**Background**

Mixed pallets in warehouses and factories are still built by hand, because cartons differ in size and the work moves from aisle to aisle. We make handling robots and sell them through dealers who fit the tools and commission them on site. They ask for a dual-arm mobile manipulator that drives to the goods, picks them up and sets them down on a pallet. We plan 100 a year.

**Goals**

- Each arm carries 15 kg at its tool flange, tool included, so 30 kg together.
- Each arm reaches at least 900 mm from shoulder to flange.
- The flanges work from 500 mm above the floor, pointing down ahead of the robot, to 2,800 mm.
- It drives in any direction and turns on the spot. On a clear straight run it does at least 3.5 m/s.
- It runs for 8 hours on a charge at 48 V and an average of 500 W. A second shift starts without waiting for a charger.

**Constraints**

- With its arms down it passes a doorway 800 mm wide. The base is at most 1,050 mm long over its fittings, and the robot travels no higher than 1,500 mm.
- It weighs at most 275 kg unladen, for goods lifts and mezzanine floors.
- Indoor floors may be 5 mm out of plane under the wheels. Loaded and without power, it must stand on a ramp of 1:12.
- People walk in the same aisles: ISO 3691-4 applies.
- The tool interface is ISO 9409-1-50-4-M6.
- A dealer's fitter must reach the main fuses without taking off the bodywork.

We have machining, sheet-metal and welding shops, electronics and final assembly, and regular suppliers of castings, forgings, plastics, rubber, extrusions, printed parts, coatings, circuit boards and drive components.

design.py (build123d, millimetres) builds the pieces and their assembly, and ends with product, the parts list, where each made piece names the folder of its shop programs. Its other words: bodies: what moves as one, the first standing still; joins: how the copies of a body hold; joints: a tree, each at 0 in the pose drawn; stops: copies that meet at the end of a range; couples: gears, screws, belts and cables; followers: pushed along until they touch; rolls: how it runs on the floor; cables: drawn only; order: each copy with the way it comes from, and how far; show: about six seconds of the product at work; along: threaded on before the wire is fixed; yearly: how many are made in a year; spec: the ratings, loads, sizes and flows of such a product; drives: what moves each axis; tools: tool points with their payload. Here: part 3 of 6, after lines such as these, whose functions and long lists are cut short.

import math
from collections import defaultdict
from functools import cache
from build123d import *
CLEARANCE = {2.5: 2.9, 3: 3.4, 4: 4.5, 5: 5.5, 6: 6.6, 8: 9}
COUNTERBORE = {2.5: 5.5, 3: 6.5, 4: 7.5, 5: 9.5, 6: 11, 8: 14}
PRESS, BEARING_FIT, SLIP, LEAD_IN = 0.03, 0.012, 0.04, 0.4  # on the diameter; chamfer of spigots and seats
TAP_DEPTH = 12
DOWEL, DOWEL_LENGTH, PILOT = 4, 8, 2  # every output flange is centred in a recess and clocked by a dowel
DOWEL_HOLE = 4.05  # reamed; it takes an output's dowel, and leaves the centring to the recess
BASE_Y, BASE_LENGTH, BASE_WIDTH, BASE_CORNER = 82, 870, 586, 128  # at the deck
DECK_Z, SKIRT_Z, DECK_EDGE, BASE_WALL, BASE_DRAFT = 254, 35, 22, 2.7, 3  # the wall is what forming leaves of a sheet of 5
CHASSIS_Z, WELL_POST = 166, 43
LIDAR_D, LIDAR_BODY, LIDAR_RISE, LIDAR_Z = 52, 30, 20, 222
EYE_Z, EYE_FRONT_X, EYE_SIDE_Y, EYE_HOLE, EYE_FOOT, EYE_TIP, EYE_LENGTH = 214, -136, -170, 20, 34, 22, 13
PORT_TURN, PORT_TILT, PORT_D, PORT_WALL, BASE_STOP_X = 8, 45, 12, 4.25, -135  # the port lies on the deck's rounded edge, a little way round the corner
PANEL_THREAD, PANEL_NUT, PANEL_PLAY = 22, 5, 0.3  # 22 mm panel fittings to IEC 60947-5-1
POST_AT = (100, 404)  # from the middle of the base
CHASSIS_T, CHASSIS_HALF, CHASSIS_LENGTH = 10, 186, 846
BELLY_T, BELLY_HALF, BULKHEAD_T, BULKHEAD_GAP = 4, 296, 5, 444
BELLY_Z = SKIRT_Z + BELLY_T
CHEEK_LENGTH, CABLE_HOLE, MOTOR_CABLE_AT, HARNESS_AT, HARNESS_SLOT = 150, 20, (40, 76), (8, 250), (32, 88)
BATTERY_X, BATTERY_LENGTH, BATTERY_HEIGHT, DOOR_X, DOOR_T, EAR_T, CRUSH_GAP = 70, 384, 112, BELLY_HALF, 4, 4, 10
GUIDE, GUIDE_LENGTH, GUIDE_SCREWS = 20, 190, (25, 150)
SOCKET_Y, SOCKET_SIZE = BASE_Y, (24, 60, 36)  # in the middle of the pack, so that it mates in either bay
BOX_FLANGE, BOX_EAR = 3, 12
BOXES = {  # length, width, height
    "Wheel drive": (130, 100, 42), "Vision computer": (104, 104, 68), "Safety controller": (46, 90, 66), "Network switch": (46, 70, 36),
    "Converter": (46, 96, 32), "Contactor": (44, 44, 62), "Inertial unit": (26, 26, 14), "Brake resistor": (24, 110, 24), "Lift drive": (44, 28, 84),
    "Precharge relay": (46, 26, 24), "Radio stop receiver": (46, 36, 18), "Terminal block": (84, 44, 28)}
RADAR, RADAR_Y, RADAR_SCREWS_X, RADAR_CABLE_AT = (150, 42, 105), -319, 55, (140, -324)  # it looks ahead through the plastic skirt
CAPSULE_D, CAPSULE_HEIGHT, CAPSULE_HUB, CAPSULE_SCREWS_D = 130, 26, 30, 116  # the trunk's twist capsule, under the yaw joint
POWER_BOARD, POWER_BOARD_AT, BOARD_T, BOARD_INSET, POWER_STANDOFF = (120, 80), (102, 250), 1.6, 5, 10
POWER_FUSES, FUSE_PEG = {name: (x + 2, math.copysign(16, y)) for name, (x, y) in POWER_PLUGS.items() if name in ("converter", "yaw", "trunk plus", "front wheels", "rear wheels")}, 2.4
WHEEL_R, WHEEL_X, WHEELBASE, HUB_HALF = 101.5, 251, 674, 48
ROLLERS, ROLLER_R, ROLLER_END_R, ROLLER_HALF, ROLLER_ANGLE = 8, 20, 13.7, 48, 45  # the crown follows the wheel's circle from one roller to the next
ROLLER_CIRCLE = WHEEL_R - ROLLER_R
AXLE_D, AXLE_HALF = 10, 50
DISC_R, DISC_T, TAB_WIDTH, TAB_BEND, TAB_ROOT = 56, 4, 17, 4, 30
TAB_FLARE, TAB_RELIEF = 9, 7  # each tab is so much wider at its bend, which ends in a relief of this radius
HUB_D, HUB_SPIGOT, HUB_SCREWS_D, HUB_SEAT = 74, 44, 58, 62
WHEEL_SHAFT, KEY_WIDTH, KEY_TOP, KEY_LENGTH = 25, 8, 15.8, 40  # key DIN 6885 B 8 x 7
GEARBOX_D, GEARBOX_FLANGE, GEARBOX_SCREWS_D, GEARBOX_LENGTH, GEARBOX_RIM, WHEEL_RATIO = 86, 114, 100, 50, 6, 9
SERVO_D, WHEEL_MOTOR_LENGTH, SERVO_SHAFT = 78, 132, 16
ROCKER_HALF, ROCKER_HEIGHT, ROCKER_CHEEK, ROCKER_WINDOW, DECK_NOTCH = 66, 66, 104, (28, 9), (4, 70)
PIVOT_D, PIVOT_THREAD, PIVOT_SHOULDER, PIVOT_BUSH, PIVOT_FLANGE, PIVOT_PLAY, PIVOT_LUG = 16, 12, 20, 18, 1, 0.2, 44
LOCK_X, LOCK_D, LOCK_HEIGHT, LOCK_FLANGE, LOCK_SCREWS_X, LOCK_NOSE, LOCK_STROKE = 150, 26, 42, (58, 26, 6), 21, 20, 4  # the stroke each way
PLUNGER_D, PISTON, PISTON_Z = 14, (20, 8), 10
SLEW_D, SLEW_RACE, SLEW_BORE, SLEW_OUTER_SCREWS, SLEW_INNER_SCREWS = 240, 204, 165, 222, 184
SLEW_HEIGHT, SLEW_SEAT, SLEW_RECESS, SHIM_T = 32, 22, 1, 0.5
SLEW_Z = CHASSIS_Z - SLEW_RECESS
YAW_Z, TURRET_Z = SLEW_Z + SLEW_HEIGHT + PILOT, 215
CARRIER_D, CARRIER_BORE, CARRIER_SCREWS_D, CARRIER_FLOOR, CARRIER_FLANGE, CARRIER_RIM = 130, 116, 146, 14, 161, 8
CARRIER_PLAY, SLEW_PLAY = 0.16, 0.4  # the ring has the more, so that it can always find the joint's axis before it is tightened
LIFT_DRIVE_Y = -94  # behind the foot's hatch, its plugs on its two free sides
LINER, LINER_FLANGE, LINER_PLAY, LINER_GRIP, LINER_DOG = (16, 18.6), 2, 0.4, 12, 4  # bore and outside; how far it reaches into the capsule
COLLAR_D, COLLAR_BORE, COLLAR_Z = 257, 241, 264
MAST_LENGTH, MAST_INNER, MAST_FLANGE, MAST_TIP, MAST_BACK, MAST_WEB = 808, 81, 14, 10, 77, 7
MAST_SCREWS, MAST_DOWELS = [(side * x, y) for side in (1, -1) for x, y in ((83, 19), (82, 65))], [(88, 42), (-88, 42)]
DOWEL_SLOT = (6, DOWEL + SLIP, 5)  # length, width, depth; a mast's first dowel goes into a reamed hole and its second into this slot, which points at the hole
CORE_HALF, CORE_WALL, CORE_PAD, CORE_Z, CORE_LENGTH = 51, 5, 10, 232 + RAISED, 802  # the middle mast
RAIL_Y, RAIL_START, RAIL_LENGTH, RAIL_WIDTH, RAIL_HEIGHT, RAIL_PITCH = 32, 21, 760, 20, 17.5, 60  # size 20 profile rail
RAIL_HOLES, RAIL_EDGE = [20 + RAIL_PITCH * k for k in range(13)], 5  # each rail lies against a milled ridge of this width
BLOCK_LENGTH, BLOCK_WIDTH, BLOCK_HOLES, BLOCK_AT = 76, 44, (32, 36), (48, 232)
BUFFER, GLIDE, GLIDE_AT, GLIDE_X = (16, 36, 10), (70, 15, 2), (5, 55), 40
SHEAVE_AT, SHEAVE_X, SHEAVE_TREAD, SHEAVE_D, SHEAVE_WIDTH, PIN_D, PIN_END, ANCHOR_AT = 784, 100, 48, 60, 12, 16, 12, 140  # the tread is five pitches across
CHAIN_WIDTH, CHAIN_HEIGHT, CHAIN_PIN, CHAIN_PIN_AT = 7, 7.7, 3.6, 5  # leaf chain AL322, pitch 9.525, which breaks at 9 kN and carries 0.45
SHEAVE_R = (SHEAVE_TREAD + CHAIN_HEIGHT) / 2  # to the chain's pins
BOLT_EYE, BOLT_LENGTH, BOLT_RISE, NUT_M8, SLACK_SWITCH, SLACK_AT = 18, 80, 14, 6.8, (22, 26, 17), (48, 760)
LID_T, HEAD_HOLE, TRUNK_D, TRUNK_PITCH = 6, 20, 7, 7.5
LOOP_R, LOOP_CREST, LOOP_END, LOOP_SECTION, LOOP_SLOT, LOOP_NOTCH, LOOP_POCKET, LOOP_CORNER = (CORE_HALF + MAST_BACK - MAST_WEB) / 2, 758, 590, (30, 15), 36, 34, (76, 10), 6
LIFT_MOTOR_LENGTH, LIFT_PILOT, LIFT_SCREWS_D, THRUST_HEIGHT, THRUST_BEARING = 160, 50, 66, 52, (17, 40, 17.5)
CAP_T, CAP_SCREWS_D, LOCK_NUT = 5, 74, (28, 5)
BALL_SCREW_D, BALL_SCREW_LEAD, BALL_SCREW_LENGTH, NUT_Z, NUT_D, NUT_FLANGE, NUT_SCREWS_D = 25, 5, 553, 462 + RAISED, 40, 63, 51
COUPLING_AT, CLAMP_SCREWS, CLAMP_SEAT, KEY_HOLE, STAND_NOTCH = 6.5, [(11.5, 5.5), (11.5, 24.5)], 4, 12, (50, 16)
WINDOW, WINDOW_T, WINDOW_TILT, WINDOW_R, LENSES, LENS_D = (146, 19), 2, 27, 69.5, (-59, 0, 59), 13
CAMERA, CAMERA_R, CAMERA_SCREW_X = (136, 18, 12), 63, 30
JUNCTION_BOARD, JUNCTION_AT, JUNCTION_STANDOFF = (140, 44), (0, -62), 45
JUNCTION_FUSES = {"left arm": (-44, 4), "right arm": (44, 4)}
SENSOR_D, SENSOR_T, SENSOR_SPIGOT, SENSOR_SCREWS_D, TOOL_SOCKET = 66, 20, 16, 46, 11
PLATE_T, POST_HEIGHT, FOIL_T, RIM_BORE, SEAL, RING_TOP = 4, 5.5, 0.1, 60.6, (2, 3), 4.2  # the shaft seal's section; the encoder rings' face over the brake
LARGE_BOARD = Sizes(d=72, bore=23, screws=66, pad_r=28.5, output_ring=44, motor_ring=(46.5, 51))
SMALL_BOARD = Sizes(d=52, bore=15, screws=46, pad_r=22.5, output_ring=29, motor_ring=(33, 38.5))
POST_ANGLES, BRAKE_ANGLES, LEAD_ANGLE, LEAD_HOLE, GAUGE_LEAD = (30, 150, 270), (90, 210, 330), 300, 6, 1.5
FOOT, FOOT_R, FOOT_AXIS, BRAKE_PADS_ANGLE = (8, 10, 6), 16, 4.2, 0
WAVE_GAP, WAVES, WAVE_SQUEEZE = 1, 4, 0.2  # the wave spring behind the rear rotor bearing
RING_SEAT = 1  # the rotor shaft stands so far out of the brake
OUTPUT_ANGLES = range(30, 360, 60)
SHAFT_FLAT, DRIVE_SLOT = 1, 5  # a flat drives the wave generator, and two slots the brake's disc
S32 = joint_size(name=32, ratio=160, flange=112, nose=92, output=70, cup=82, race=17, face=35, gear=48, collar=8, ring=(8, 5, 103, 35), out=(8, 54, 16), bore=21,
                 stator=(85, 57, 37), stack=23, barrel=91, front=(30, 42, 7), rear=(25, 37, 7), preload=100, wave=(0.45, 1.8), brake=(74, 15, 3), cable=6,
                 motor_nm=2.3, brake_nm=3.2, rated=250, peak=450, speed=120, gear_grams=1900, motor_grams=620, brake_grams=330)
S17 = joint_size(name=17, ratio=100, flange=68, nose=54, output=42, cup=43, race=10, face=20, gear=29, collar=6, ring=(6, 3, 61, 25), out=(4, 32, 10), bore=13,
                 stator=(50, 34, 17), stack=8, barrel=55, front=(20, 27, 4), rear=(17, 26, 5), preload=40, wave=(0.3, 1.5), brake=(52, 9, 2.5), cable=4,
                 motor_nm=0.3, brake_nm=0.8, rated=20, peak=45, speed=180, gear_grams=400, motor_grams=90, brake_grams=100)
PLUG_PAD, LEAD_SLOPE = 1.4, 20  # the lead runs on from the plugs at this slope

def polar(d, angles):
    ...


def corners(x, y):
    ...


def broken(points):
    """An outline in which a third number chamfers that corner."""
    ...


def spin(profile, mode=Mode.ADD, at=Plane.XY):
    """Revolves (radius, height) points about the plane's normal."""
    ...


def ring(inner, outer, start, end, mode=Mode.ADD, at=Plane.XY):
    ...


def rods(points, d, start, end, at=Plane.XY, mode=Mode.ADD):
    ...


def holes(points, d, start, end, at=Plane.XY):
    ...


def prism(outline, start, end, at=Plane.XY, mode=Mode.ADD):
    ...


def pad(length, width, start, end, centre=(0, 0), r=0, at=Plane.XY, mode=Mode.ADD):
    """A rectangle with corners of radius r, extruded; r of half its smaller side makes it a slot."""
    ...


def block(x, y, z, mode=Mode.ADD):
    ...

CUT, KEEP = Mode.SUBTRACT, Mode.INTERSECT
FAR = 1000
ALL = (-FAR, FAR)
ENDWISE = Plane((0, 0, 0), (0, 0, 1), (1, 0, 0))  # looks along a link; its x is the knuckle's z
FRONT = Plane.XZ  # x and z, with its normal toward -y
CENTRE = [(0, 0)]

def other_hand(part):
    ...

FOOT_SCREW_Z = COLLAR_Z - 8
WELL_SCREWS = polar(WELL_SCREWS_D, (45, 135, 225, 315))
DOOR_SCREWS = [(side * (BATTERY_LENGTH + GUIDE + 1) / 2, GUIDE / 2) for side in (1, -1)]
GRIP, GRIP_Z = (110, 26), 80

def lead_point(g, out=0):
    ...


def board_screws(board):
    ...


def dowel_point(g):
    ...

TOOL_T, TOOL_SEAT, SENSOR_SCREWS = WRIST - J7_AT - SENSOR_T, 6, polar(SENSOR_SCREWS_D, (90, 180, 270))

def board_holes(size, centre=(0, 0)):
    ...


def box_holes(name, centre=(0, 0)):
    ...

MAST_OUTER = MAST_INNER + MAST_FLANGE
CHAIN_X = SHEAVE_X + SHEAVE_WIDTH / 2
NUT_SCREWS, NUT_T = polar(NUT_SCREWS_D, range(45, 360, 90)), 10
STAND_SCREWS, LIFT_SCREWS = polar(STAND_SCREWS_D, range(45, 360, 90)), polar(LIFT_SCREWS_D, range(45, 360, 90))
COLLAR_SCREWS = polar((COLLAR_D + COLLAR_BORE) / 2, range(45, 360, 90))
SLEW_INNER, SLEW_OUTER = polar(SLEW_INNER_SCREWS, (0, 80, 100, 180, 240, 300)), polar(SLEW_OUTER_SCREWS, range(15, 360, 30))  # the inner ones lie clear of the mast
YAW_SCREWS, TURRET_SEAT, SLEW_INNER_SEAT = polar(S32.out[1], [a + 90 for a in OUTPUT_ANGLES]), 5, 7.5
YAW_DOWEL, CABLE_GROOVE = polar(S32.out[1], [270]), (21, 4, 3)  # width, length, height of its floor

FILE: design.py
def make_turret_plate():
    """z = 0 is the yaw joint's output face. The slewing ring's outer screws are tightened through two holes in it, after a turn has let the ring find the joint's axis."""
    top = TURRET_Z - YAW_Z
    with BuildPart() as plate:
        spin([(S32.bore / 2 - 1, 0), (S32.output / 2, 0), (S32.output / 2, -PILOT, LEAD_IN), (COLLAR_D / 2, -PILOT, LEAD_IN), (COLLAR_D / 2, top, LEAD_IN), (S32.bore / 2 - 1, top)])
        holes(YAW_SCREWS + SLEW_INNER + MAST_SCREWS + SLEW_OUTER[::6], CLEARANCE[8], -PILOT, top)
        holes(SLEW_INNER, COUNTERBORE[8], SLEW_INNER_SEAT, top)
        holes(YAW_SCREWS, COUNTERBORE[8], TURRET_SEAT, top)
        holes(MAST_SCREWS, COUNTERBORE[8], -PILOT, top - 8)
        holes(YAW_DOWEL, DOWEL_HOLE, -PILOT, top)
        holes(MAST_DOWELS[:1], DOWEL, -PILOT, top)
        pad(*DOWEL_SLOT[:2], top - DOWEL_SLOT[2], top, MAST_DOWELS[1], FAR, mode=CUT)
        holes(COLLAR_SCREWS, CLEARANCE[4], -PILOT, top)
        holes(STAND_SCREWS, 5, -PILOT, top)
        holes(box_holes("Lift drive", (0, LIFT_DRIVE_Y)), 4, top - 10, top)
        width, length, floor = CABLE_GROOVE
        pad(width, length + width, floor, top, (0, length / 2), FAR, mode=CUT)
    return plate.part


LINER_Z = BELLY_Z + CAPSULE_HEIGHT - LINER_GRIP


def make_trunk_liner():
    """Lines the yaw joint's bore and turns the twist capsule, so that the trunk in it neither twists nor rubs. Its flange lies in the turret's cable groove."""
    (bore, outside), (width, length, floor) = LINER, CABLE_GROOVE
    neck = YAW_Z + floor - LINER_Z
    with BuildPart() as liner:
        spin([(0, 0), (outside / 2, 0, 0.6), (outside / 2, neck), (0, neck)])
        pad(width - LINER_PLAY, length + width - LINER_PLAY, neck, neck + LINER_FLANGE, (0, length / 2), FAR)
        holes(CENTRE, bore, 0, FAR)
        fillet(liner.faces().sort_by(Axis.Z)[-1].inner_wires()[0].edges(), LINER_FLANGE - 0.5)
        pad(FAR, LINER_DOG + LINER_PLAY, 0, LINER_GRIP - 2, mode=CUT)
    return liner.part


def make_collar():
    height = COLLAR_Z - TURRET_Z
    with BuildPart() as collar:
        spin([(COLLAR_BORE / 2, 0), (COLLAR_D / 2, 0, LEAD_IN), (COLLAR_D / 2, height, 2), (COLLAR_BORE / 2, height, LEAD_IN)])
        holes(COLLAR_SCREWS, 4, 0, TAP_DEPTH)
        holes([(0, FOOT_SCREW_Z - TURRET_Z)], CLEARANCE[3], -FAR, 0, FRONT)
    return collar.part


CARRIER_SCREWS, CARRIER_DEPTH = polar(CARRIER_SCREWS_D, range(0, 360, 45)), SLEW_Z + SHIM_T - YAW_Z + S32.mount


def make_yaw_carrier():
    """Centred in the deck's bore, its flange on the slewing ring's own seat; z = 0 is the joint's seat."""
    spigot, top = (CARRIER_D - CARRIER_PLAY) / 2, CARRIER_DEPTH + CARRIER_RIM
    with BuildPart() as carrier:
        spin([(S32.barrel / 2, -CARRIER_FLOOR), (spigot, -CARRIER_FLOOR, 1), (spigot, CARRIER_DEPTH), (CARRIER_FLANGE / 2, CARRIER_DEPTH, LEAD_IN), (CARRIER_FLANGE / 2, top, LEAD_IN),
              (CARRIER_BORE / 2, top, LEAD_IN), (CARRIER_BORE / 2, 0), (S32.barrel / 2, 0, LEAD_IN)])
        holes(polar(S32.ring[2], S32.ring_angles), S32.ring[1], -CARRIER_FLOOR, 0)
        holes(CARRIER_SCREWS, CLEARANCE[6], CARRIER_DEPTH, top)
    return carrier.part


def make_yaw_shim():
    """Its thickness follows from the measured heights of ring and joint, so that the slewing ring carries the column and the gear only turns it."""
    with BuildPart() as shim:
        ring(CARRIER_D + 1, CARRIER_FLANGE, 0, SHIM_T)
        holes(CARRIER_SCREWS, CLEARANCE[6], 0, SHIM_T)
    return shim.part


# ======== Chassis: laser-cut steel, welded ========

AXLES = (BASE_Y - WHEELBASE / 2, BASE_Y + WHEELBASE / 2)
DECK_BOXES = [("Wheel drive", (0, AXLES[0] - 20)), ("Wheel drive", (0, AXLES[1] + 20)), ("Safety controller", (120, -262)), ("Network switch", (-120, -255)),
              ("Inertial unit", (0, -150)), ("Brake resistor", (-150, -20)), ("Vision computer", (-100, 262)), ("Contactor", (120, 400)), ("Converter", (-120, 420)),
              ("Contactor", (120, 452)), ("Precharge relay", (0, 372)), ("Radio stop receiver", (92, -165))]
POSTS = [(x, BASE_Y + y) for x, y in corners(*POST_AT)]
MOTOR_CABLE_HOLES = [(x, BASE_Y + y) for x, y in corners(MOTOR_CABLE_AT[0], WHEELBASE / 2 - MOTOR_CABLE_AT[1])]
GUIDE_Y = (BATTERY_LENGTH + GUIDE + 1) / 2
GUIDE_POINTS = [(side * (DOOR_X - EAR_T - at), BASE_Y + end * GUIDE_Y) for side in (1, -1) for end in (1, -1) for at in GUIDE_SCREWS]
SOCKET_POINTS = [(side * (BATTERY_X - SOCKET_SIZE[0] / 2), SOCKET_Y + y) for side in (1, -1) for y in (20, -20)]
CHASSIS_HEIGHT = CHASSIS_Z - CHASSIS_T - BELLY_Z
GEARBOX_SCREWS = polar(GEARBOX_SCREWS_D, range(30, 360, 60))
WELD_LAND, DECK_SEAT = 6, SLEW_D + SLEW_PLAY
LOCKS, LOCK_SCREWS = [(side * LOCK_X, AXLES[1] - ROCKER_HALF + CHASSIS_T / 2) for side in (1, -1)], [(LOCK_SCREWS_X, 0), (-LOCK_SCREWS_X, 0)]
RADAR_SCREWS, CAPSULE_SCREWS = [(RADAR_SCREWS_X, 0), (-RADAR_SCREWS_X, 0)], polar(CAPSULE_SCREWS_D, (30, 150, 270))


def make_chassis_deck():
    """The slewing ring's seat and the yaw carrier's bore are milled in one set-up after welding."""
    with BuildPart() as deck:
        pad(2 * CHASSIS_HALF, CHASSIS_LENGTH, 0, CHASSIS_T, (0, BASE_Y), 6)
        for side in (1, -1):  # room for the rear gearboxes to rock
            pad(2 * DECK_NOTCH[0], DECK_NOTCH[1], 0, CHASSIS_T, (side * CHASSIS_HALF, AXLES[1]), 3, mode=CUT)
        holes(CENTRE, CARRIER_D, 0, CHASSIS_T)
        holes(CENTRE, DECK_SEAT, CHASSIS_T - SLEW_RECESS, CHASSIS_T)
        pad(*HARNESS_SLOT, 0, CHASSIS_T, HARNESS_AT, 10, mode=CUT)
        holes([*MOTOR_CABLE_HOLES, RADAR_CABLE_AT], CABLE_HOLE, 0, CHASSIS_T)
        holes(LOCKS, LOCK_NOSE + 1, 0, CHASSIS_T)
        holes([(x + u, y) for x, y in LOCKS for u, _ in LOCK_SCREWS], 6, 0, CHASSIS_T)
        holes(CARRIER_SCREWS, 6, 0, CHASSIS_T)
        holes(SLEW_OUTER, 8, 0, CHASSIS_T)
        holes(WELL_SCREWS + POSTS, 6, 0, CHASSIS_T)
        holes([p for name, at in DECK_BOXES for p in box_holes(name, at)], 4, 0, CHASSIS_T)
        holes(board_holes(POWER_BOARD, POWER_BOARD_AT), 3, 0, CHASSIS_T)
    return deck.part


def make_belly_plate():
    with BuildPart() as belly:
        with BuildSketch() as outline:
            with Locations((0, BASE_Y)):
                Rectangle(2 * CHASSIS_HALF, CHASSIS_LENGTH)
                Rectangle(2 * BELLY_HALF, BULKHEAD_GAP + 2 * BULKHEAD_T + WELD_LAND)
            fillet(outline.vertices(), 3)
        extrude(amount=BELLY_T)
        holes(GUIDE_POINTS, CLEARANCE[6], 0, BELLY_T)
        holes(SOCKET_POINTS + CAPSULE_SCREWS + [(x, RADAR_Y) for x, _ in RADAR_SCREWS], CLEARANCE[4], 0, BELLY_T)
    return belly.part


def make_bulkhead():
    with BuildPart() as bulkhead:
        pad(2 * BELLY_HALF, CHASSIS_HEIGHT, 0, BULKHEAD_T)
        for x in (-200, -100, 0, 100, 200):
            pad(64, 56, 0, BULKHEAD_T, (x, 0), 16, mode=CUT)
    return bulkhead.part


def make_wheel_cheek():
    """Carries a front wheel's gearbox; the origin is on the axle and x points down."""
    with BuildPart() as cheek:
        pad(CHASSIS_HEIGHT, CHEEK_LENGTH, 0, CHASSIS_T, (WHEEL_R - BELLY_Z - CHASSIS_HEIGHT / 2, 0))
        holes(CENTRE, GEARBOX_D + 0.4, 0, CHASSIS_T)
        holes(GEARBOX_SCREWS, 6, 0, CHASSIS_T)
    return cheek.part


def make_rocker_cheek():
    """Carries a rear wheel's gearbox; its upper edge meets the deck at the end of the rocker's travel."""
    with BuildPart() as cheek:
        pad(ROCKER_CHEEK, 2 * ROCKER_HALF, 0, CHASSIS_T, r=6)
        holes(CENTRE, GEARBOX_D + 0.4, 0, CHASSIS_T)
        holes(GEARBOX_SCREWS, 6, 0, CHASSIS_T)
    return cheek.part


def make_rocker_beam():
    """Two of them join the rocker's cheeks, before and behind the motors; y is up."""
    with BuildPart() as beam:
        pad(2 * (CHASSIS_HALF - CHASSIS_T), ROCKER_HEIGHT, 0, CHASSIS_T)
        holes(CENTRE, PIVOT_THREAD, 0, CHASSIS_T)
        holes([(side * MOTOR_CABLE_AT[0], ROCKER_WINDOW[1]) for side in (1, -1)], ROCKER_WINDOW[0], 0, CHASSIS_T)
        for side in (1, -1):
            pad(84, 34, 0, CHASSIS_T, (side * 112, 0), FAR, mode=CUT)
    return beam.part


def make_pivot_lug():
    """Between belly plate and deck; the origin is on the rocker's axis and x points down."""
    with BuildPart() as lug:
        pad(CHASSIS_HEIGHT, PIVOT_LUG, 0, CHASSIS_T, (WHEEL_R - BELLY_Z - CHASSIS_HEIGHT / 2, 0))
        holes(CENTRE, PIVOT_BUSH, 0, CHASSIS_T)
    return lug.part


def make_battery_guide():
    """Lies along z from its outer end; y is up."""
    with BuildPart() as guide:
        pad(GUIDE, GUIDE, 0, GUIDE_LENGTH)
        holes(CENTRE, 6, 0, 14)
        holes([(0, at) for at in GUIDE_SCREWS], 6, -GUIDE, GUIDE, FRONT)
    return guide.part


def plain_board(size, fuses):
    """fuses: where the pegs of the ATO fuse holders go through it."""
    with BuildPart() as board:
        pad(*size, 0, BOARD_T, r=3)
        holes(board_holes(size), 3.2, 0, BOARD_T)
        holes(fuses, FUSE_PEG, 0, BOARD_T)
    return board.part


def make_power_board():
    return plain_board(POWER_BOARD, [POWER_FUSES[name] for name in ("trunk plus", "front wheels", "rear wheels")])


def make_junction_board():
    return plain_board(JUNCTION_BOARD, JUNCTION_FUSES.values())


# ======== Mecanum wheels ========

HUB_SCREWS = polar(HUB_SCREWS_D, range(0, 360, 60))
SLOPE = math.radians(ROLLER_ANGLE)
TAB_SEAT = Vector(ROLLER_CIRCLE, AXLE_HALF * math.sin(SLOPE), AXLE_HALF * math.cos(SLOPE) - HUB_HALF)  # where an axle ends, from the plate's inner face
TAB_START = TAB_SEAT.Y + TAB_SEAT.Z / math.tan(SLOPE) - TAB_BEND * math.tan(SLOPE / 2)
TAB_REACH = -TAB_SEAT.Z / math.sin(SLOPE) - TAB_BEND * math.tan(SLOPE / 2)  # from the bend's end to the axle
FINGER = [(DISC_R - 14, -22), (ROLLER_CIRCLE + TAB_WIDTH / 2, TAB_START - TAB_ROOT), (ROLLER_CIRCLE + TAB_WIDTH / 2, TAB_START), (DISC_R - 14, TAB_START)]
DISC_BORE, RELIEF_AT = HUB_SPIGOT + 0.3, (ROLLER_CIRCLE - TAB_WIDTH / 2 - TAB_FLARE - TAB_RELIEF, TAB_START)
TAB = [(-TAB_WIDTH / 2 - TAB_FLARE, -TAB_REACH), (TAB_WIDTH / 2, -TAB_REACH), (TAB_WIDTH / 2, 0), (-TAB_WIDTH / 2, 0)]  # from the axle


def make_wheel_plate_right():
    """A disc with eight tabs, each bent square to its roller's axle; two of them face each other on the hub."""
    seat = Plane(TAB_SEAT, (1, 0, 0), (0, math.sin(SLOPE), math.cos(SLOPE)))
    with BuildPart() as finger:
        prism(FINGER, 0, DISC_T)
        with BuildSketch(Plane((ROLLER_CIRCLE - TAB_FLARE / 2, TAB_START, DISC_T / 2), (1, 0, 0), (0, 1, 0))):
            Rectangle(TAB_WIDTH + TAB_FLARE, DISC_T)
        revolve(axis=Axis((0, TAB_START, -TAB_BEND), (-1, 0, 0)), revolution_arc=ROLLER_ANGLE)
        prism(TAB, 0, DISC_T, seat)
        rods(CENTRE, TAB_WIDTH, 0, DISC_T, seat)
        holes(CENTRE, CLEARANCE[6], 0, DISC_T, seat)
    with BuildPart() as plate:
        ring(DISC_BORE, 2 * DISC_R, 0, DISC_T)
        with PolarLocations(0, ROLLERS):
            add(finger.part)
        for k in range(ROLLERS):
            holes([RELIEF_AT], 2 * TAB_RELIEF, 0, DISC_T, Plane.XY.rotated((0, 0, k * 360 / ROLLERS)))
        holes(HUB_SCREWS, CLEARANCE[6], 0, DISC_T)
    return plate.part


def make_wheel_plate_left():
    return other_hand(make_wheel_plate_right())


def make_wheel_hub():
    end, bore = HUB_HALF + DISC_T, WHEEL_SHAFT / 2
    with BuildPart() as hub:
        spin([(bore, -end, LEAD_IN), (HUB_SPIGOT / 2, -end, LEAD_IN), (HUB_SPIGOT / 2, -HUB_HALF), (HUB_D / 2, -HUB_HALF, LEAD_IN), (HUB_D / 2, HUB_HALF, LEAD_IN), (HUB_SPIGOT / 2, HUB_HALF),
              (HUB_SPIGOT / 2, end, LEAD_IN), (18, end, LEAD_IN), (18, HUB_SEAT - end), (bore, HUB_SEAT - end)])
        block((0, KEY_TOP), (-KEY_WIDTH / 2, KEY_WIDTH / 2), (-end, end), CUT)
        for side in (1, -1):
            holes(HUB_SCREWS, 6, side * (HUB_HALF - 16), side * HUB_HALF)
    return hub.part


# ======== Bought parts, to their catalogue sizes ========

def turned(profile):
    with BuildPart() as part:
        spin(profile)
    return part.part


def plain_ring(inner, outer, start, end):
    return turned([(inner / 2, start), (outer / 2, start), (outer / 2, end), (inner / 2, end)])


CAP_HEADS = {2.5: 4.5, 3: 5.5, 4: 7, 5: 8.5, 6: 10, 8: 13}
BUTTON_HEADS = {2.5: (4.7, 1.5), 3: (5.7, 1.65), 4: (7.6, 2.2), 5: (9.5, 2.75), 6: (10.5, 3.3)}


def screw(kind, d, length):
    """ISO 4762 cap screw or ISO 7380 button screw."""
    if kind == "Cap":
        head, high = CAP_HEADS[d], d
        top = [(head / 2, high, d / 10)]
    else:
        head, high = BUTTON_HEADS[d]
        top = [(head / 2, 0.15 * high), (0.45 * head, 0.4 * high), (0.4 * d, high)]
    with BuildPart() as part:
        spin([(0, -length), (d / 2, -length, min(0.12 * d, 0.6)), (d / 2, 0), (head / 2, 0), *top, (0, high)])
        prism(polar(d * (0.9 if kind == "Cap" else 0.7), range(0, 360, 60)), 0.45 * high, high, mode=CUT)
    return part.part


def thumb_screw():
    return turned([(0, -16), (3, -16, 0.6), (3, 0), (9, 0), (9, 5, 1), (0, 5)])


def dowel_pin():
    return turned([(0, 0), (DOWEL / 2, 0, 0.4), (DOWEL / 2, DOWEL_LENGTH, 0.4), (0, DOWEL_LENGTH)])


def standoff(d, height, stud=6):
    """Hexagon spacer with a stud below and a tapped hole above."""
    with BuildPart() as part:
        prism(polar(2.1 * d, range(0, 360, 60)), 0, height)
        rods(CENTRE, d, -stud, 0)
        holes(CENTRE, d, height - 2.4 * d, height)
    return part.part


def end_buffer():
    """Across the end of a rail; it meets both legs of the carriage."""
    with BuildPart() as part:
        pad(*BUFFER[:2], 0, BUFFER[2], r=1)
        holes(CENTRE, CLEARANCE[8], 0, BUFFER[2])
    return part.part


SQUEEZE, WASHER_T = 0.2, 1.6


def rubber_bush(hole, bore, wall):
    """Its flange lies on z = 0; it is squeezed into a hole in a wall of that thickness."""
    r = (hole + SQUEEZE) / 2
    return turned([(bore / 2, -wall), (r, -wall, 0.4), (r, 0), (hole / 2 + 1, 0), (hole / 2 + 1, 1.5, 0.4), (bore / 2, 1.5)])


def edge_trim():
    with BuildPart() as part:
        for grow, start, end, mode in ((SQUEEZE / 2, -CHASSIS_T, 0, Mode.ADD), (2, 0, 1.5, Mode.ADD), (-1.5, -CHASSIS_T, 1.5, CUT)):
            pad(HARNESS_SLOT[0] + 2 * grow, HARNESS_SLOT[1] + 2 * grow, start, end, r=10 + grow, mode=mode)
    return part.part


def trunk_clamp(length, width, ears):
    """On a mast's web; the trunk's three cables run along x."""
    level = MAST_BACK - MAST_WEB - LOOP_R
    with BuildPart() as part:
        pad(length, width, 0, level + 6)
        for _, y in ears:
            pad(length, 14, 0, BOX_FLANGE, (0, y - math.copysign(2, y)))
        holes([(k * TRUNK_PITCH, level) for k in (-1, 0, 1)], TRUNK_D + 0.2, -FAR, FAR, Plane.YZ)
        holes(ears, CLEARANCE[4], 0, BOX_FLANGE)
    return part.part


def pivot_bush():
    """z = 0 is the back of its flange."""
    bore, r = PIVOT_D / 2 + 0.02, (PIVOT_BUSH + PRESS) / 2
    return turned([(bore, -PIVOT_FLANGE), (12, -PIVOT_FLANGE), (12, 0), (r, 0), (r, CHASSIS_T, LEAD_IN), (bore, CHASSIS_T)])


def pivot_screw():
    """ISO 7379; z = 0 is its shoulder."""
    r, top = PIVOT_THREAD / 2, PIVOT_SHOULDER + 10
    with BuildPart() as part:
        spin([(0, -18), (r, -18, 1), (r, 0), (PIVOT_D / 2, 0), (PIVOT_D / 2, PIVOT_SHOULDER), (12, PIVOT_SHOULDER), (12, top, 1), (0, top)])
        prism(polar(9.2, range(0, 360, 60)), top - 6, top, mode=CUT)
    return part.part


def axle_lock():
    """z = 0 is the deck; valve and oil chamber lie over the piston."""
    bore, chamber, (low, high) = PLUNGER_D / 2 + 0.02, PISTON[0] / 2 + 0.02, (PISTON_Z - LOCK_STROKE, PISTON_Z + PISTON[1] + LOCK_STROKE)
    with BuildPart() as part:
        pad(*LOCK_FLANGE[:2], 0, LOCK_FLANGE[2], r=6)
        spin([(0, -2 * CHASSIS_T), (LOCK_NOSE / 2, -2 * CHASSIS_T, 1), (LOCK_NOSE / 2, 0), (LOCK_D / 2 - 0.2, 0), (LOCK_D / 2 - 0.2, LOCK_HEIGHT, 1), (0, LOCK_HEIGHT)])
        spin([(0, -FAR), (bore, -FAR), (bore, low), (chamber, low), (chamber, high), (0, high)], CUT)
        holes(LOCK_SCREWS, CLEARANCE[6], 0, LOCK_FLANGE[2])
    return part.part


def lock_plunger():
    r, tip, top = PLUNGER_D / 2, WHEEL_R + ROCKER_HEIGHT / 2 - CHASSIS_Z, PISTON_Z + PISTON[1]
    return turned([(0, tip), (r, tip, 2.5), (r, PISTON_Z), (PISTON[0] / 2, PISTON_Z), (PISTON[0] / 2, top), (0, top)])


def safety_radar():
    with BuildPart() as part:
        pad(*RADAR[:2], 0, RADAR[2], r=8)
        holes(RADAR_SCREWS, 4, 0, 10)
    return part.part


def twist_capsule():
    """Flat cables lie coiled in it like a clock's spring, from its rim to its hub."""
    r, hub = CAPSULE_D / 2, CAPSULE_HUB / 2 + 0.05
    with BuildPart() as part:
        spin([(0, 0), (r, 0), (r, CAPSULE_HEIGHT, 1), (hub, CAPSULE_HEIGHT), (hub, 6.05), (hub + 3, 6.05), (hub + 3, 2.95), (0, 2.95)])
        holes(CAPSULE_SCREWS, 4, 0, 10)
    return part.part


def capsule_hub():
    """Its leads leave up its bore, where two dogs take the liner's slots."""
    r, bore, floor = CAPSULE_HUB / 2, (LINER[1] + LINER_PLAY) / 2, CAPSULE_HEIGHT - LINER_GRIP - 2
    with BuildPart() as part:
        spin([(0, 3), (r + 3, 3), (r + 3, 6), (r, 6), (r, CAPSULE_HEIGHT), (bore, CAPSULE_HEIGHT, 1), (bore, floor), (0, floor)])
        for side in (1, -1):
            pad(3, LINER_DOG, floor, floor + LINER_GRIP - 1, (side * bore, 0))
    return part.part


def anchor_bolt():
    """z = 0 is where its thread begins; the chain is pinned in its slot."""
    with BuildPart() as part:
        spin([(0, -BOLT_LENGTH), (4, -BOLT_LENGTH, 0.6), (4, 0), (0, 0)])
        pad(2 * CHAIN_WIDTH, 10, 0, BOLT_EYE, r=1)
        pad(CHAIN_WIDTH + 1, 10, BOLT_EYE - 12, BOLT_EYE, mode=CUT)
        rods([(0, BOLT_EYE - CHAIN_PIN_AT)], CHAIN_PIN, -CHAIN_WIDTH, CHAIN_WIDTH, Plane.YZ)
    return part.part


def hexagon_nut():
    """ISO 4032 M8."""
    with BuildPart() as part:
        prism(polar(15, range(30, 360, 60)), 0, NUT_M8)
        holes(CENTRE, 8, 0, NUT_M8)
    return part.part


def slack_switch():
    """x runs out from the mast; its plunger bears on the taut chain."""
    height, width, thick = SLACK_SWITCH
    with BuildPart() as part:
        block((0, thick), (-width / 2, width / 2), (-height / 2, height / 2))
        rods([(CHAIN_X - MAST_OUTER, 0)], 6, width / 2, SLACK_AT[0] - SHEAVE_R - CHAIN_HEIGHT / 2, FRONT)
        holes(CENTRE, CLEARANCE[4], 0, thick, Plane.YZ)
    return part.part


def lock_nut():
    """KM3, M17 x 1; z = 0 bears on the inner ring."""
    r, height = LOCK_NUT[0] / 2, LOCK_NUT[1]
    with BuildPart() as part:
        spin([(THRUST_BEARING[0] / 2, -height), (r, -height), (r, 0, 2), (THRUST_BEARING[0] / 2, 0)])
        for centre in polar(2 * r, range(0, 360, 90)):
            pad(4, 4, -height, 0, centre, mode=CUT)
    return part.part


def shaft_seal(g):
    """In the rotor shaft's mouth; its lip runs on the output tube and keeps the gear's grease from the brake."""
    r, (wall, width) = g.bore / 2, SEAL
    return turned([(r + wall + PRESS / 2, 0), (r + wall + PRESS / 2, width, 0.3), (r + 0.6, width), (r, 1), (r, 0.3), (r + 0.5, 0.3), (r + 1, width - 0.8), (r + 1.4, width - 0.8), (r + 1.4, 0)])


def thermal_foil():
    with BuildPart() as part:
        ring(RIM_BORE, LARGE_BOARD.d, 0, FOIL_T)
        holes(board_screws(LARGE_BOARD), CLEARANCE[2.5], 0, FOIL_T)
    return part.part


def link_plug(plug):
    """The power pair with its sleeved cups and the signal pair, on one adhesive pad at +y; the leads leave along z."""
    (length, width, thick), (signal_length, signal_width, signal_thick) = plug.power, plug.signals
    edge = (width + signal_width) / 2
    with BuildPart() as part:
        prism(broken([(edge - width, -thick / 2), (edge, -thick / 2, thick / 4), (edge, thick / 2, thick / 4), (edge - width, thick / 2)]), -length / 2, length / 2)
        pad(0.8 * width, 0.7 * thick, -plug.length / 2, plug.length / 2, (edge - width / 2, 0), FAR)
        block((-edge, edge - width), (thick / 2 - signal_thick, thick / 2), (-signal_length / 2, signal_length / 2))
        block((4 - edge, edge - 4), (thick / 2, thick / 2 + PLUG_PAD), (-length / 2, length / 2))
    return part.part


def wave_spring(g):
    """Its waves are drawn a little into the outer ring that they press; z = 0 is the brake's plate."""
    outer, width = g.rear[1] / 2 - 0.3, 0.18 * (g.rear[1] - g.rear[0])
    thickness = g.wave[0]
    rise = (WAVE_GAP + WAVE_SQUEEZE - thickness) / 2
    sections = []
    for angle in range(0, 361, 60 // WAVES):
        with BuildSketch(Plane.XZ.rotated((0, 0, angle))) as section:
            with Locations((outer - width / 2, rise * (math.cos(math.radians(WAVES * angle)) - 1) - thickness / 2)):
                Rectangle(width, thickness)
        sections.append(section.sketch)
    with BuildPart() as part:
        for k in range(WAVES):
            loft(sections[6 * k:6 * k + 7], ruled=True)
    return part.part


def glide_strip():
    with BuildPart() as part:
        pad(*GLIDE[:2], 0, GLIDE[2])
    return part.part


def set_screw():
    """ISO 4026 M5 x 6."""
    with BuildPart() as part:
        spin([(0, -6), (2.5, -6, 0.5), (2.5, 0), (0, 0)])
        prism(polar(2.9, range(0, 360, 60)), -2, 0, mode=CUT)
    return part.part


def studded_buffer(d, height, thread):
    return turned([(0, -8), (thread / 2, -8, 0.5), (thread / 2, 0), (d / 2, 0), (d / 2, height, 1), (0, height)])


def bearing_ring(size, inner):
    bore, outside, width = size
    race = bore + 0.32 * (outside - bore)
    seat, track = (bore / 2, race / 2) if inner else (outside / 2, race / 2 + 0.03)
    return turned([(track, 0), (seat, 0, 0.3), (seat, width, 0.3), (track, width)])


def output_race(g):
    """The crossed roller bearing's inner ring, which is the output flange."""
    with BuildPart() as part:
        r = (g.output - SLIP / 2) / 2
        bore = (g.bore - BEARING_FIT) / 2
        spin([(g.bore / 2 - 1, 0), (r, 0, LEAD_IN), (r, g.race), (bore, g.race, LEAD_IN), (bore, 1), (g.bore / 2 - 1, 1)])
        holes(polar(g.out[1], OUTPUT_ANGLES), g.out[0], 0, g.race - 1)
        holes(dowel_point(g), DOWEL, 0, DOWEL_LENGTH / 2)
    return part.part


def fixed_race(g):
    r, skirt = g.output / 2 + 0.02, g.cup / 2 + 1.5
    return turned([(r + 3, 2.5), (g.nose / 2, 2.5, 1), (g.nose / 2, g.face), (skirt, g.face), (skirt, g.race - 0.5), (r, g.race - 0.5), (r, 6), (r + 3, 6)])


def lip_seal(g):
    r = g.output / 2
    return turned([(r + 3, 2.5), (r + 3, 6), (r + 2, 6), (r + 2, 3.5), (r + 1, 3.5), (r + 0.6, 5.5), (r, 5.5), (r, 4.5), (r + 0.5, 2.5)])


def torque_ring(g):
    """Gauged flange that holds the circular spline."""
    bore, web = g.cup / 2 + 3, g.lead_r - 2
    with BuildPart() as part:
        spin([(bore, g.face), (g.flange / 2, g.face, LEAD_IN), (g.flange / 2, g.gear), (g.pilot / 2 - 0.01, g.gear), (g.pilot / 2 - 0.01, g.gear + 1.3, 0.3), (web, g.gear + 1.3),
              (web, g.gear - 0.3), (bore, g.gear - 0.3)])
        holes(polar(g.ring[2], g.ring_angles), CLEARANCE[g.ring[1]], g.face, g.gear)
    return part.part


def circular_spline(g):
    return plain_ring(g.cup + 0.1, g.cup + 6, g.face + 1, g.gear - 1)


def flexspline(g):
    r, hub, floor = g.cup / 2, g.output / 2 - 5, g.race + 0.8
    return turned([(g.bore / 2 + 0.5, g.race), (hub, g.race), (hub, floor), (r, floor, 1), (r, g.gear - 1), (r - 0.8, g.gear - 1), (r - 0.8, floor + 0.8, 0.6), (hub, floor + 0.8),
                   (hub, g.race + 3), (g.bore / 2 + 0.5, g.race + 3)])


def wave_generator(g):
    r, hub, start, end = g.cup / 2 - 0.85, g.hub / 2, g.face + 1, g.gear - 1
    with BuildPart() as part:
        spin([(hub, start), (r, start), (r, end), (r - 5, end), (r - 5, end - 3), (hub + 2.5, end - 3), (hub + 2.5, end), (hub, end)])
        block((hub - SHAFT_FLAT + SLIP / 2, hub + 0.5), (-6, 6), (start, end))
    return part.part

def stator(g):
    outer, inner, length = (g.stator[0] - 0.04) / 2, g.stator[1] / 2, g.stator[2]
    coil = (length - g.stack) / 2
    with BuildPart() as part:
        spin([(inner + 1, 0, 1), (outer, 0, 0.5), (outer, length, 0.3), (inner + 1, length, 1), (inner + 1, length - coil), (inner, length - coil), (inner, coil), (inner + 1, coil)])
        holes(lead_point(g, GAUGE_LEAD), 2.4, 0, length)
    return part.part


def rotor(g):
    bore, r = g.seat / 2, (g.stator[1] - 1) / 2
    return turned([(bore, 0, 0.3), (r, 0), (r, g.stack), (bore, g.stack, 0.3)])


def brake_seat(g):
    """Height of the seats of the brake's screws, and their length."""
    return (6, 12) if g.brake[2] == 3 else (5.5, 10)


def brake_body(g):
    """Plate, armature, springs and coil; the small ones have three posts for the drive board."""
    outer, length, thread = g.brake[0] / 2, g.brake[1], g.brake[2]
    bore, pocket = g.tail / 2 + 3, outer - 9
    with BuildPart() as part:
        spin([(bore, 0), (outer, 0), (outer, length, 0.5), (bore, length), (bore, 4.6), (pocket, 4.6), (pocket, 1.9), (bore, 1.9)])
        if g.board is SMALL_BOARD:
            rods(board_screws(g.board), 4.6, length - 1, length + POST_HEIGHT)
            holes(board_screws(g.board), 2.5, length - 1, length + POST_HEIGHT)
        holes(polar(g.brake_screws, BRAKE_ANGLES), CLEARANCE[thread], 0, length)
        holes(polar(g.brake_screws, BRAKE_ANGLES), CAP_HEADS[thread] + 0.5, brake_seat(g)[0], length)
        holes(lead_point(g), LEAD_HOLE, 0, length)
    return part.part


def brake_disc(g):
    """It floats along the shaft on two dogs in the shaft's slots."""
    bore, hub, outer = g.tail / 2, g.tail / 2 + 2.5, g.brake[0] / 2 - 9.5
    with BuildPart() as part:
        spin([(bore, 0.5), (hub, 0.5), (hub, 2), (outer, 2), (outer, 4.5), (hub, 4.5), (hub, 5.5), (bore, 5.5)])
        for side in (1, -1):
            pad(2, DRIVE_SLOT - 0.1, 0.5, 5.5, (side * bore, 0))
    return part.part


def motor_encoder_ring(g):
    """It slips on the shaft's end up to its lip, in medium-strength retaining compound, which lets it be pulled off for a change of brake."""
    r, lip, (inner, outer) = g.tail / 2, (g.bore + 1) / 2, (d / 2 for d in g.board.motor_ring)
    return turned([(r, -2.5, 0.3), (r + 2, -2.5), (r + 2, 0.5), (outer, 0.5), (outer, RING_TOP), (inner, RING_TOP), (inner, 1.5), (lip, 1.5), (lip, RING_SEAT), (r, RING_SEAT)])


def output_encoder_ring(g):
    """Bonded likewise, against the output tube's shoulder."""
    return plain_ring(g.journal, g.board.output_ring, 2, RING_TOP)


def lead_foot():
    """The strain relief that is moulded on a lead where its cores turn down into the board; the lead leaves toward +x."""
    length, width, height = FOOT
    with BuildPart() as part:
        prism(broken([(0, 0), (0, height), (-length, height, 2), (-length, 0)]), -width / 2, width / 2, FRONT)
    return part.part


def force_sensor():
    with BuildPart() as part:
        spin([(0, 0), (S17.output / 2, 0), (S17.output / 2, -PILOT, LEAD_IN), (SENSOR_D / 2, -PILOT, LEAD_IN), (SENSOR_D / 2, SENSOR_T, LEAD_IN), (SENSOR_SPIGOT / 2 - 0.01, SENSOR_T),
              (SENSOR_SPIGOT / 2 - 0.01, SENSOR_T + 3, LEAD_IN), (0, SENSOR_T + 3)])
        holes(polar(S17.out[1], OUTPUT_ANGLES), CLEARANCE[4], 0, SENSOR_T)
        holes(polar(S17.out[1], OUTPUT_ANGLES), COUNTERBORE[4], 4, 10)
        holes(polar(S17.out[1], OUTPUT_ANGLES), COUNTERBORE[4], 10, SENSOR_T)
        holes(dowel_point(S17), DOWEL, 0, 5)
        holes(SENSOR_SCREWS, 5, SENSOR_T - 8, SENSOR_T)
        holes(CENTRE, TOOL_SOCKET, SENSOR_T - 6, SENSOR_T + 3)
    return part.part


def tool_socket():
    """M8, eight poles, level with the floor of the flange's centring bore."""
    with BuildPart() as part:
        rods(CENTRE, TOOL_SOCKET, SENSOR_T - 6, SENSOR_T + TOOL_T - 6)
        ring(5.4, 8, SENSOR_T - 1, SENSOR_T + TOOL_T - 6, CUT)
        block((1.9, 3), (-0.5, 0.5), (SENSOR_T - 1, FAR), CUT)
    return part.part


def roller():
    with BuildPart() as part:
        with BuildSketch(Plane.XZ):
            with BuildLine():
                ThreePointArc((ROLLER_END_R, -ROLLER_HALF), (ROLLER_R, 0), (ROLLER_END_R, ROLLER_HALF))
                Polyline((ROLLER_END_R, ROLLER_HALF), (AXLE_D / 2 + 0.03, ROLLER_HALF), (AXLE_D / 2 + 0.03, -ROLLER_HALF), (ROLLER_END_R, -ROLLER_HALF))
            make_face()
        revolve(axis=Axis.Z)
    return part.part


def roller_axle():
    """With its two thrust collars."""
    half = [(0, AXLE_HALF - 12), (3, AXLE_HALF - 12), (3, AXLE_HALF), (7.5, AXLE_HALF), (7.5, ROLLER_HALF + 0.1), (AXLE_D / 2, ROLLER_HALF + 0.1)]
    return turned(half + [(r, -z) for r, z in reversed(half)])


HUB_START = WHEEL_X - HUB_HALF - DISC_T - CHASSIS_HALF  # along the gearbox's shaft, from its flange
KEY_Z = HUB_START + 10


def wheel_gearbox():
    with BuildPart() as part:
        spin([(13, -GEARBOX_LENGTH), (GEARBOX_D / 2, -GEARBOX_LENGTH, 1), (GEARBOX_D / 2, 0), (GEARBOX_FLANGE / 2, 0), (GEARBOX_FLANGE / 2, GEARBOX_RIM, 0.5), (22, GEARBOX_RIM),
              (22, HUB_START - 4), (16.03, HUB_START - 4), (16.03, -24), (35.03, -24), (35.03, -44), (13, -44)])
        holes(GEARBOX_SCREWS, CLEARANCE[6], 0, GEARBOX_RIM)
    return part.part


def wheel_shaft():
    """The planet carrier and its keyed shaft."""
    end, r = HUB_START + HUB_SEAT - 1, WHEEL_SHAFT / 2 - 0.01
    with BuildPart() as part:
        spin([(0, -30), (SERVO_SHAFT / 2 + 0.5, -30), (SERVO_SHAFT / 2 + 0.5, -43.9), (35, -43.9), (35, -24.1), (16, -24.1), (16, HUB_START), (r, HUB_START), (r, end, 0.6), (4, end), (4, end - 22), (0, end - 22)])
        block((KEY_TOP - 7.3, FAR), (-KEY_WIDTH / 2, KEY_WIDTH / 2), (KEY_Z, KEY_Z + KEY_LENGTH), CUT)
    return part.part


def wheel_key():
    with BuildPart() as part:
        block((KEY_TOP - 7.3, KEY_TOP - 0.3), (-KEY_WIDTH / 2, KEY_WIDTH / 2), (KEY_Z, KEY_Z + KEY_LENGTH))
    return part.part


def servo_case(length):
    """z = 0 is its face."""
    r = SERVO_SHAFT / 2 + 0.03
    spin([(0, -length), (SERVO_D / 2, -length, 2), (SERVO_D / 2, 0), (r, 0), (r, -14), (20.5, -14), (20.5, 44 - length), (r, 44 - length), (r, 10 - length), (0, 10 - length)])


def servo_rotor(length, shaft):
    r = SERVO_SHAFT / 2
    return turned([(0, 10.1 - length), (r, 10.1 - length), (r, 44.1 - length), (20, 44.1 - length), (20, -14.1), (r, -14.1), (r, shaft, 0.5), (0, shaft)])


def wheel_motor():
    with BuildPart() as part:
        servo_case(WHEEL_MOTOR_LENGTH)
    return part.part


def lift_motor():
    with BuildPart() as part:
        servo_case(LIFT_MOTOR_LENGTH)
        ring(SERVO_SHAFT + 0.06, LIFT_PILOT - 0.02, 0, 3)
        holes(LIFT_SCREWS, 5, -12, 0)
        block((12, 24), (10, 26), (-LIFT_MOTOR_LENGTH - 14, -LIFT_MOTOR_LENGTH))
    return part.part


def coupling():
    """A bellows between two slit hubs."""
    with BuildPart() as part:
        spin([(SERVO_SHAFT / 2, 0), (16, 0, 0.5), (16, 11), (13, 11), (13, 19), (16, 19), (16, 30, 0.5), (SERVO_SHAFT / 2, 30), (SERVO_SHAFT / 2, 19.5), (12.5, 19.5), (12.5, 10.5), (SERVO_SHAFT / 2, 10.5)])
        for _, z in CLAMP_SCREWS:
            block((0, FAR), (-0.6, 0.6), (z - 6, z + 6), CUT)
        holes(CLAMP_SCREWS, 3, -FAR, 0, FRONT)
        holes(CLAMP_SCREWS, CLEARANCE[3], 0, FAR, FRONT)
        holes(CLAMP_SCREWS, 5.8, CLAMP_SEAT, FAR, FRONT)
    return part.part


LOCK_THREAD = (-15, -23.5)


def ball_screw():
    """z = 0 is its shoulder on the thrust bearing."""
    r, journal = BALL_SCREW_D / 2, (THRUST_BEARING[0] + BEARING_FIT) / 2
    thread, (start, end) = THRUST_BEARING[0] / 2, LOCK_THREAD
    return turned([(0, -36), (SERVO_SHAFT / 2, -36, 0.5), (SERVO_SHAFT / 2, end), (thread, end), (thread, start), (journal, start), (journal, 0),
                   (r, 0, 0.6), (r, BALL_SCREW_LENGTH, 1), (0, BALL_SCREW_LENGTH)])


def ball_nut():
    """DIN 69051; its body is 40 g6."""
    body = NUT_D / 2 - 0.01
    with BuildPart() as part:
        spin([(BALL_SCREW_D / 2 + 0.03, 0), (NUT_FLANGE / 2, 0), (NUT_FLANGE / 2, NUT_T), (body, NUT_T), (body, 40, 0.5), (BALL_SCREW_D / 2 + 0.03, 40)])
        holes(NUT_SCREWS, CLEARANCE[5], 0, NUT_T)
    return part.part


RAIL_SEAT, BLOCK_HEIGHT = 9, MAST_INNER - CORE_HALF
BLOCK_POINTS = corners(BLOCK_HOLES[1] / 2, BLOCK_HOLES[0] / 2)


def rail_section(play):
    w, h = RAIL_WIDTH / 2 + play, RAIL_HEIGHT + play
    half = [(w, 0), (w, 5), (w - 2.5, 7.5), (w - 2.5, 10), (w, 12.5), (w, h)]
    return half + [(-y, z) for y, z in reversed(half)]


def profile_rail():
    """Lies along x on z = 0."""
    with BuildPart() as part:
        prism(rail_section(0), 0, RAIL_LENGTH, Plane.YZ)
        holes([(x, 0) for x in RAIL_HOLES], 6, 0, RAIL_HEIGHT)
        holes([(x, 0) for x in RAIL_HOLES], COUNTERBORE[5], RAIL_SEAT, RAIL_HEIGHT)
    return part.part


def carriage():
    with BuildPart() as part:
        pad(BLOCK_LENGTH, BLOCK_WIDTH, 4.6, BLOCK_HEIGHT)
        prism(rail_section(0.02), -FAR, FAR, Plane.YZ, CUT)
        holes(BLOCK_POINTS, 5, BLOCK_HEIGHT - 8, BLOCK_HEIGHT)
    return part.part


def sheave():
    w, rim, tread = SHEAVE_WIDTH - 0.5, SHEAVE_D / 2, SHEAVE_TREAD / 2
    return turned([(10.03, 0.5), (rim, 0.5), (rim, 2), (tread, 2), (tread, w - 1.5), (rim, w - 1.5), (rim, w), (10.03, w)])


def sheave_race():
    w = SHEAVE_WIDTH
    return turned([(PIN_END / 2, 0, 0.3), (12, 0), (12, 0.45), (10, 0.45), (10, w - 0.45), (12, w - 0.45), (12, w), (PIN_END / 2, w)])


ANCHOR_T, ANCHOR_EYE = 6, 24


def chain_anchor():
    """The chain is pinned in its slot and leaves toward +x."""
    middle = CHAIN_X - MAST_OUTER
    with BuildPart() as part:
        block((-12, ANCHOR_EYE), (-10, 10), (0, ANCHOR_T))
        block((8, ANCHOR_EYE), (-7, 7), (ANCHOR_T, middle + CHAIN_WIDTH))
        block((ANCHOR_EYE - 12, FAR), ALL, (middle - (CHAIN_WIDTH + 1) / 2, middle + (CHAIN_WIDTH + 1) / 2), CUT)
        rods([(ANCHOR_EYE - CHAIN_PIN_AT, 0)], CHAIN_PIN, 0, middle + CHAIN_WIDTH)
        holes(CENTRE, CLEARANCE[8], 0, ANCHOR_T)
    return part.part


def slewing_ring(inner):
    race, middle = SLEW_RACE / 2, SLEW_HEIGHT / 2
    with BuildPart() as part:
        if inner:
            spin([(SLEW_BORE / 2, 1), (race - 0.02, 1), (race - 0.02, middle - 5), (race - 5.02, middle), (race - 0.02, middle + 5), (race - 0.02, SLEW_HEIGHT), (SLEW_BORE / 2, SLEW_HEIGHT)])
            holes(SLEW_INNER, 8, SLEW_HEIGHT - 18, SLEW_HEIGHT)
        else:
            spin([(race, 0), (SLEW_D / 2, 0), (SLEW_D / 2, SLEW_HEIGHT - 1, 1), (race, SLEW_HEIGHT - 1), (race, middle + 5), (race - 5, middle), (race, middle - 5)])
            holes(SLEW_OUTER, CLEARANCE[8], 0, SLEW_HEIGHT)
            holes(SLEW_OUTER, COUNTERBORE[8], SLEW_SEAT, SLEW_HEIGHT)
    return part.part


def flanged_box(name):
    length, width, height = BOXES[name]
    with BuildPart() as part:
        pad(length + 2 * BOX_EAR, width, 0, BOX_FLANGE, r=3)
        pad(length, width, 0, height, r=3)
        holes(box_holes(name), CLEARANCE[4], 0, BOX_FLANGE)
        for k in range(-5, 6) if length > 100 else ():
            pad(4, width, height - 6, height, (8 * k, 0), mode=CUT)
    return part.part


def battery():
    """In the door's frame: x along the base, y up, z outward from its ears."""
    with BuildPart() as part:
        block((-BATTERY_LENGTH / 2, BATTERY_LENGTH / 2), (0, BATTERY_HEIGHT), (BATTERY_X - DOOR_X, -CRUSH_GAP))
        for side in (1, -1):
            pad(EAR_T, GUIDE, -CRUSH_GAP, 0, (side * (BATTERY_LENGTH - EAR_T) / 2, GUIDE / 2))
            pad(GUIDE + 1, GUIDE, -EAR_T, 0, (side * GUIDE_Y, GUIDE / 2))
        holes(DOOR_SCREWS, CLEARANCE[6], -EAR_T, 0)
        pad(*GRIP, -22 - CRUSH_GAP, 0, (0, GRIP_Z), FAR, mode=CUT)
        pad(GRIP[0] - GRIP[1], GRIP[1], -22 - CRUSH_GAP, -5 - CRUSH_GAP, (0, GRIP_Z + GRIP[1] / 2), mode=CUT)  # the fingers hook behind the front
    return part.part


def battery_socket():
    with BuildPart() as part:
        pad(*SOCKET_SIZE[:2], 0, SOCKET_SIZE[2], r=2)
        holes([(0, 20), (0, -20)], 4, 0, 10)
    return part.part


def lidar():
    with BuildPart() as part:
        with BuildSketch(Plane.XZ):
            with BuildLine():
                r, top = LIDAR_D / 2, DECK_Z + LIDAR_RISE - LIDAR_Z
                Polyline((0, top), (0, 0), (r, 0), (r, LIDAR_BODY))
                RadiusArc((r, LIDAR_BODY), (0, top), -r - 0.5)
            make_face()
        revolve(axis=Axis.Z)
        holes(polar(36, (90, 270)), 3, 0, 7)
    return part.part


def base_camera():
    return turned([(0, -20), (7, -20), (7, EYE_LENGTH - 2), (5.5, EYE_LENGTH - 2), (5.5, EYE_LENGTH - 0.5), (3, EYE_LENGTH + 0.5), (0, EYE_LENGTH + 0.5)])


def stereo_camera():
    with BuildPart() as part:
        pad(*CAMERA[:2], -CAMERA[2], 0, r=4)
        rods([(x, 0) for x in LENSES], LENS_D, 0, WINDOW_R - CAMERA_R - 0.5)
        holes([(x, 0) for x in (CAMERA_SCREW_X, -CAMERA_SCREW_X)], 3, -8, 0)
    return part.part


def stop_button():
    r = PANEL_THREAD / 2
    return turned([(0, -34), (r - 1, -34, 1), (r - 1, -14), (r, -14), (r, 0), (15, 0), (15, 6), (10, 6), (10, 14), (20, 14), (20, 20), (14, 25), (0, 26)])


def main_switch():
    r = PANEL_THREAD / 2
    with BuildPart() as part:
        spin([(0, -20), (r - 1, -20, 1), (r - 1, -14), (r, -14), (r, 0), (14, 0), (14, 3, 1), (9, 3), (9, 5, 0.5), (0, 5)])
        pad(2, 8, -6, 5, mode=CUT)
    return part.part


def panel_nut(thread):
    """z = 0 bears on the panel's back."""
    with BuildPart() as part:
        prism(polar(1.3 * thread, range(0, 360, 30)), -PANEL_NUT, 0)
        holes(CENTRE, thread, -PANEL_NUT, 0)
    return part.part


def panel_lamp():
    return turned([(0, -16), (PORT_D / 2, -16, 0.5), (PORT_D / 2, 0), (7.5, 0), (7, 1.5), (4.5, 1.5), (4.5, 0.6), (0, 0.6)])


# ======== Where each copy goes, on which body, and in which order ========

X, Y, Z = Vector(1, 0, 0), Vector(0, 1, 0), Vector(0, 0, 1)
places, bodies, bought = defaultdict(list), defaultdict(list), {}
joins, joints, couples, followers, drives, stops, tools, cables, groups, order = ([] for _ in range(10))


def frame(origin, x, z):
    return Plane(origin, x, z).location


def up(z):
    return Pos(0, 0, z)


def along(x):
    """On a knuckle's link, looking along it."""
    return ENDWISE.offset(x).location


OVER = Rot(180, 0, 0)


def spot(at, point=(0, 0, 0)):
    return [round(v, 4) for v in (at * Pos(*point)).position]
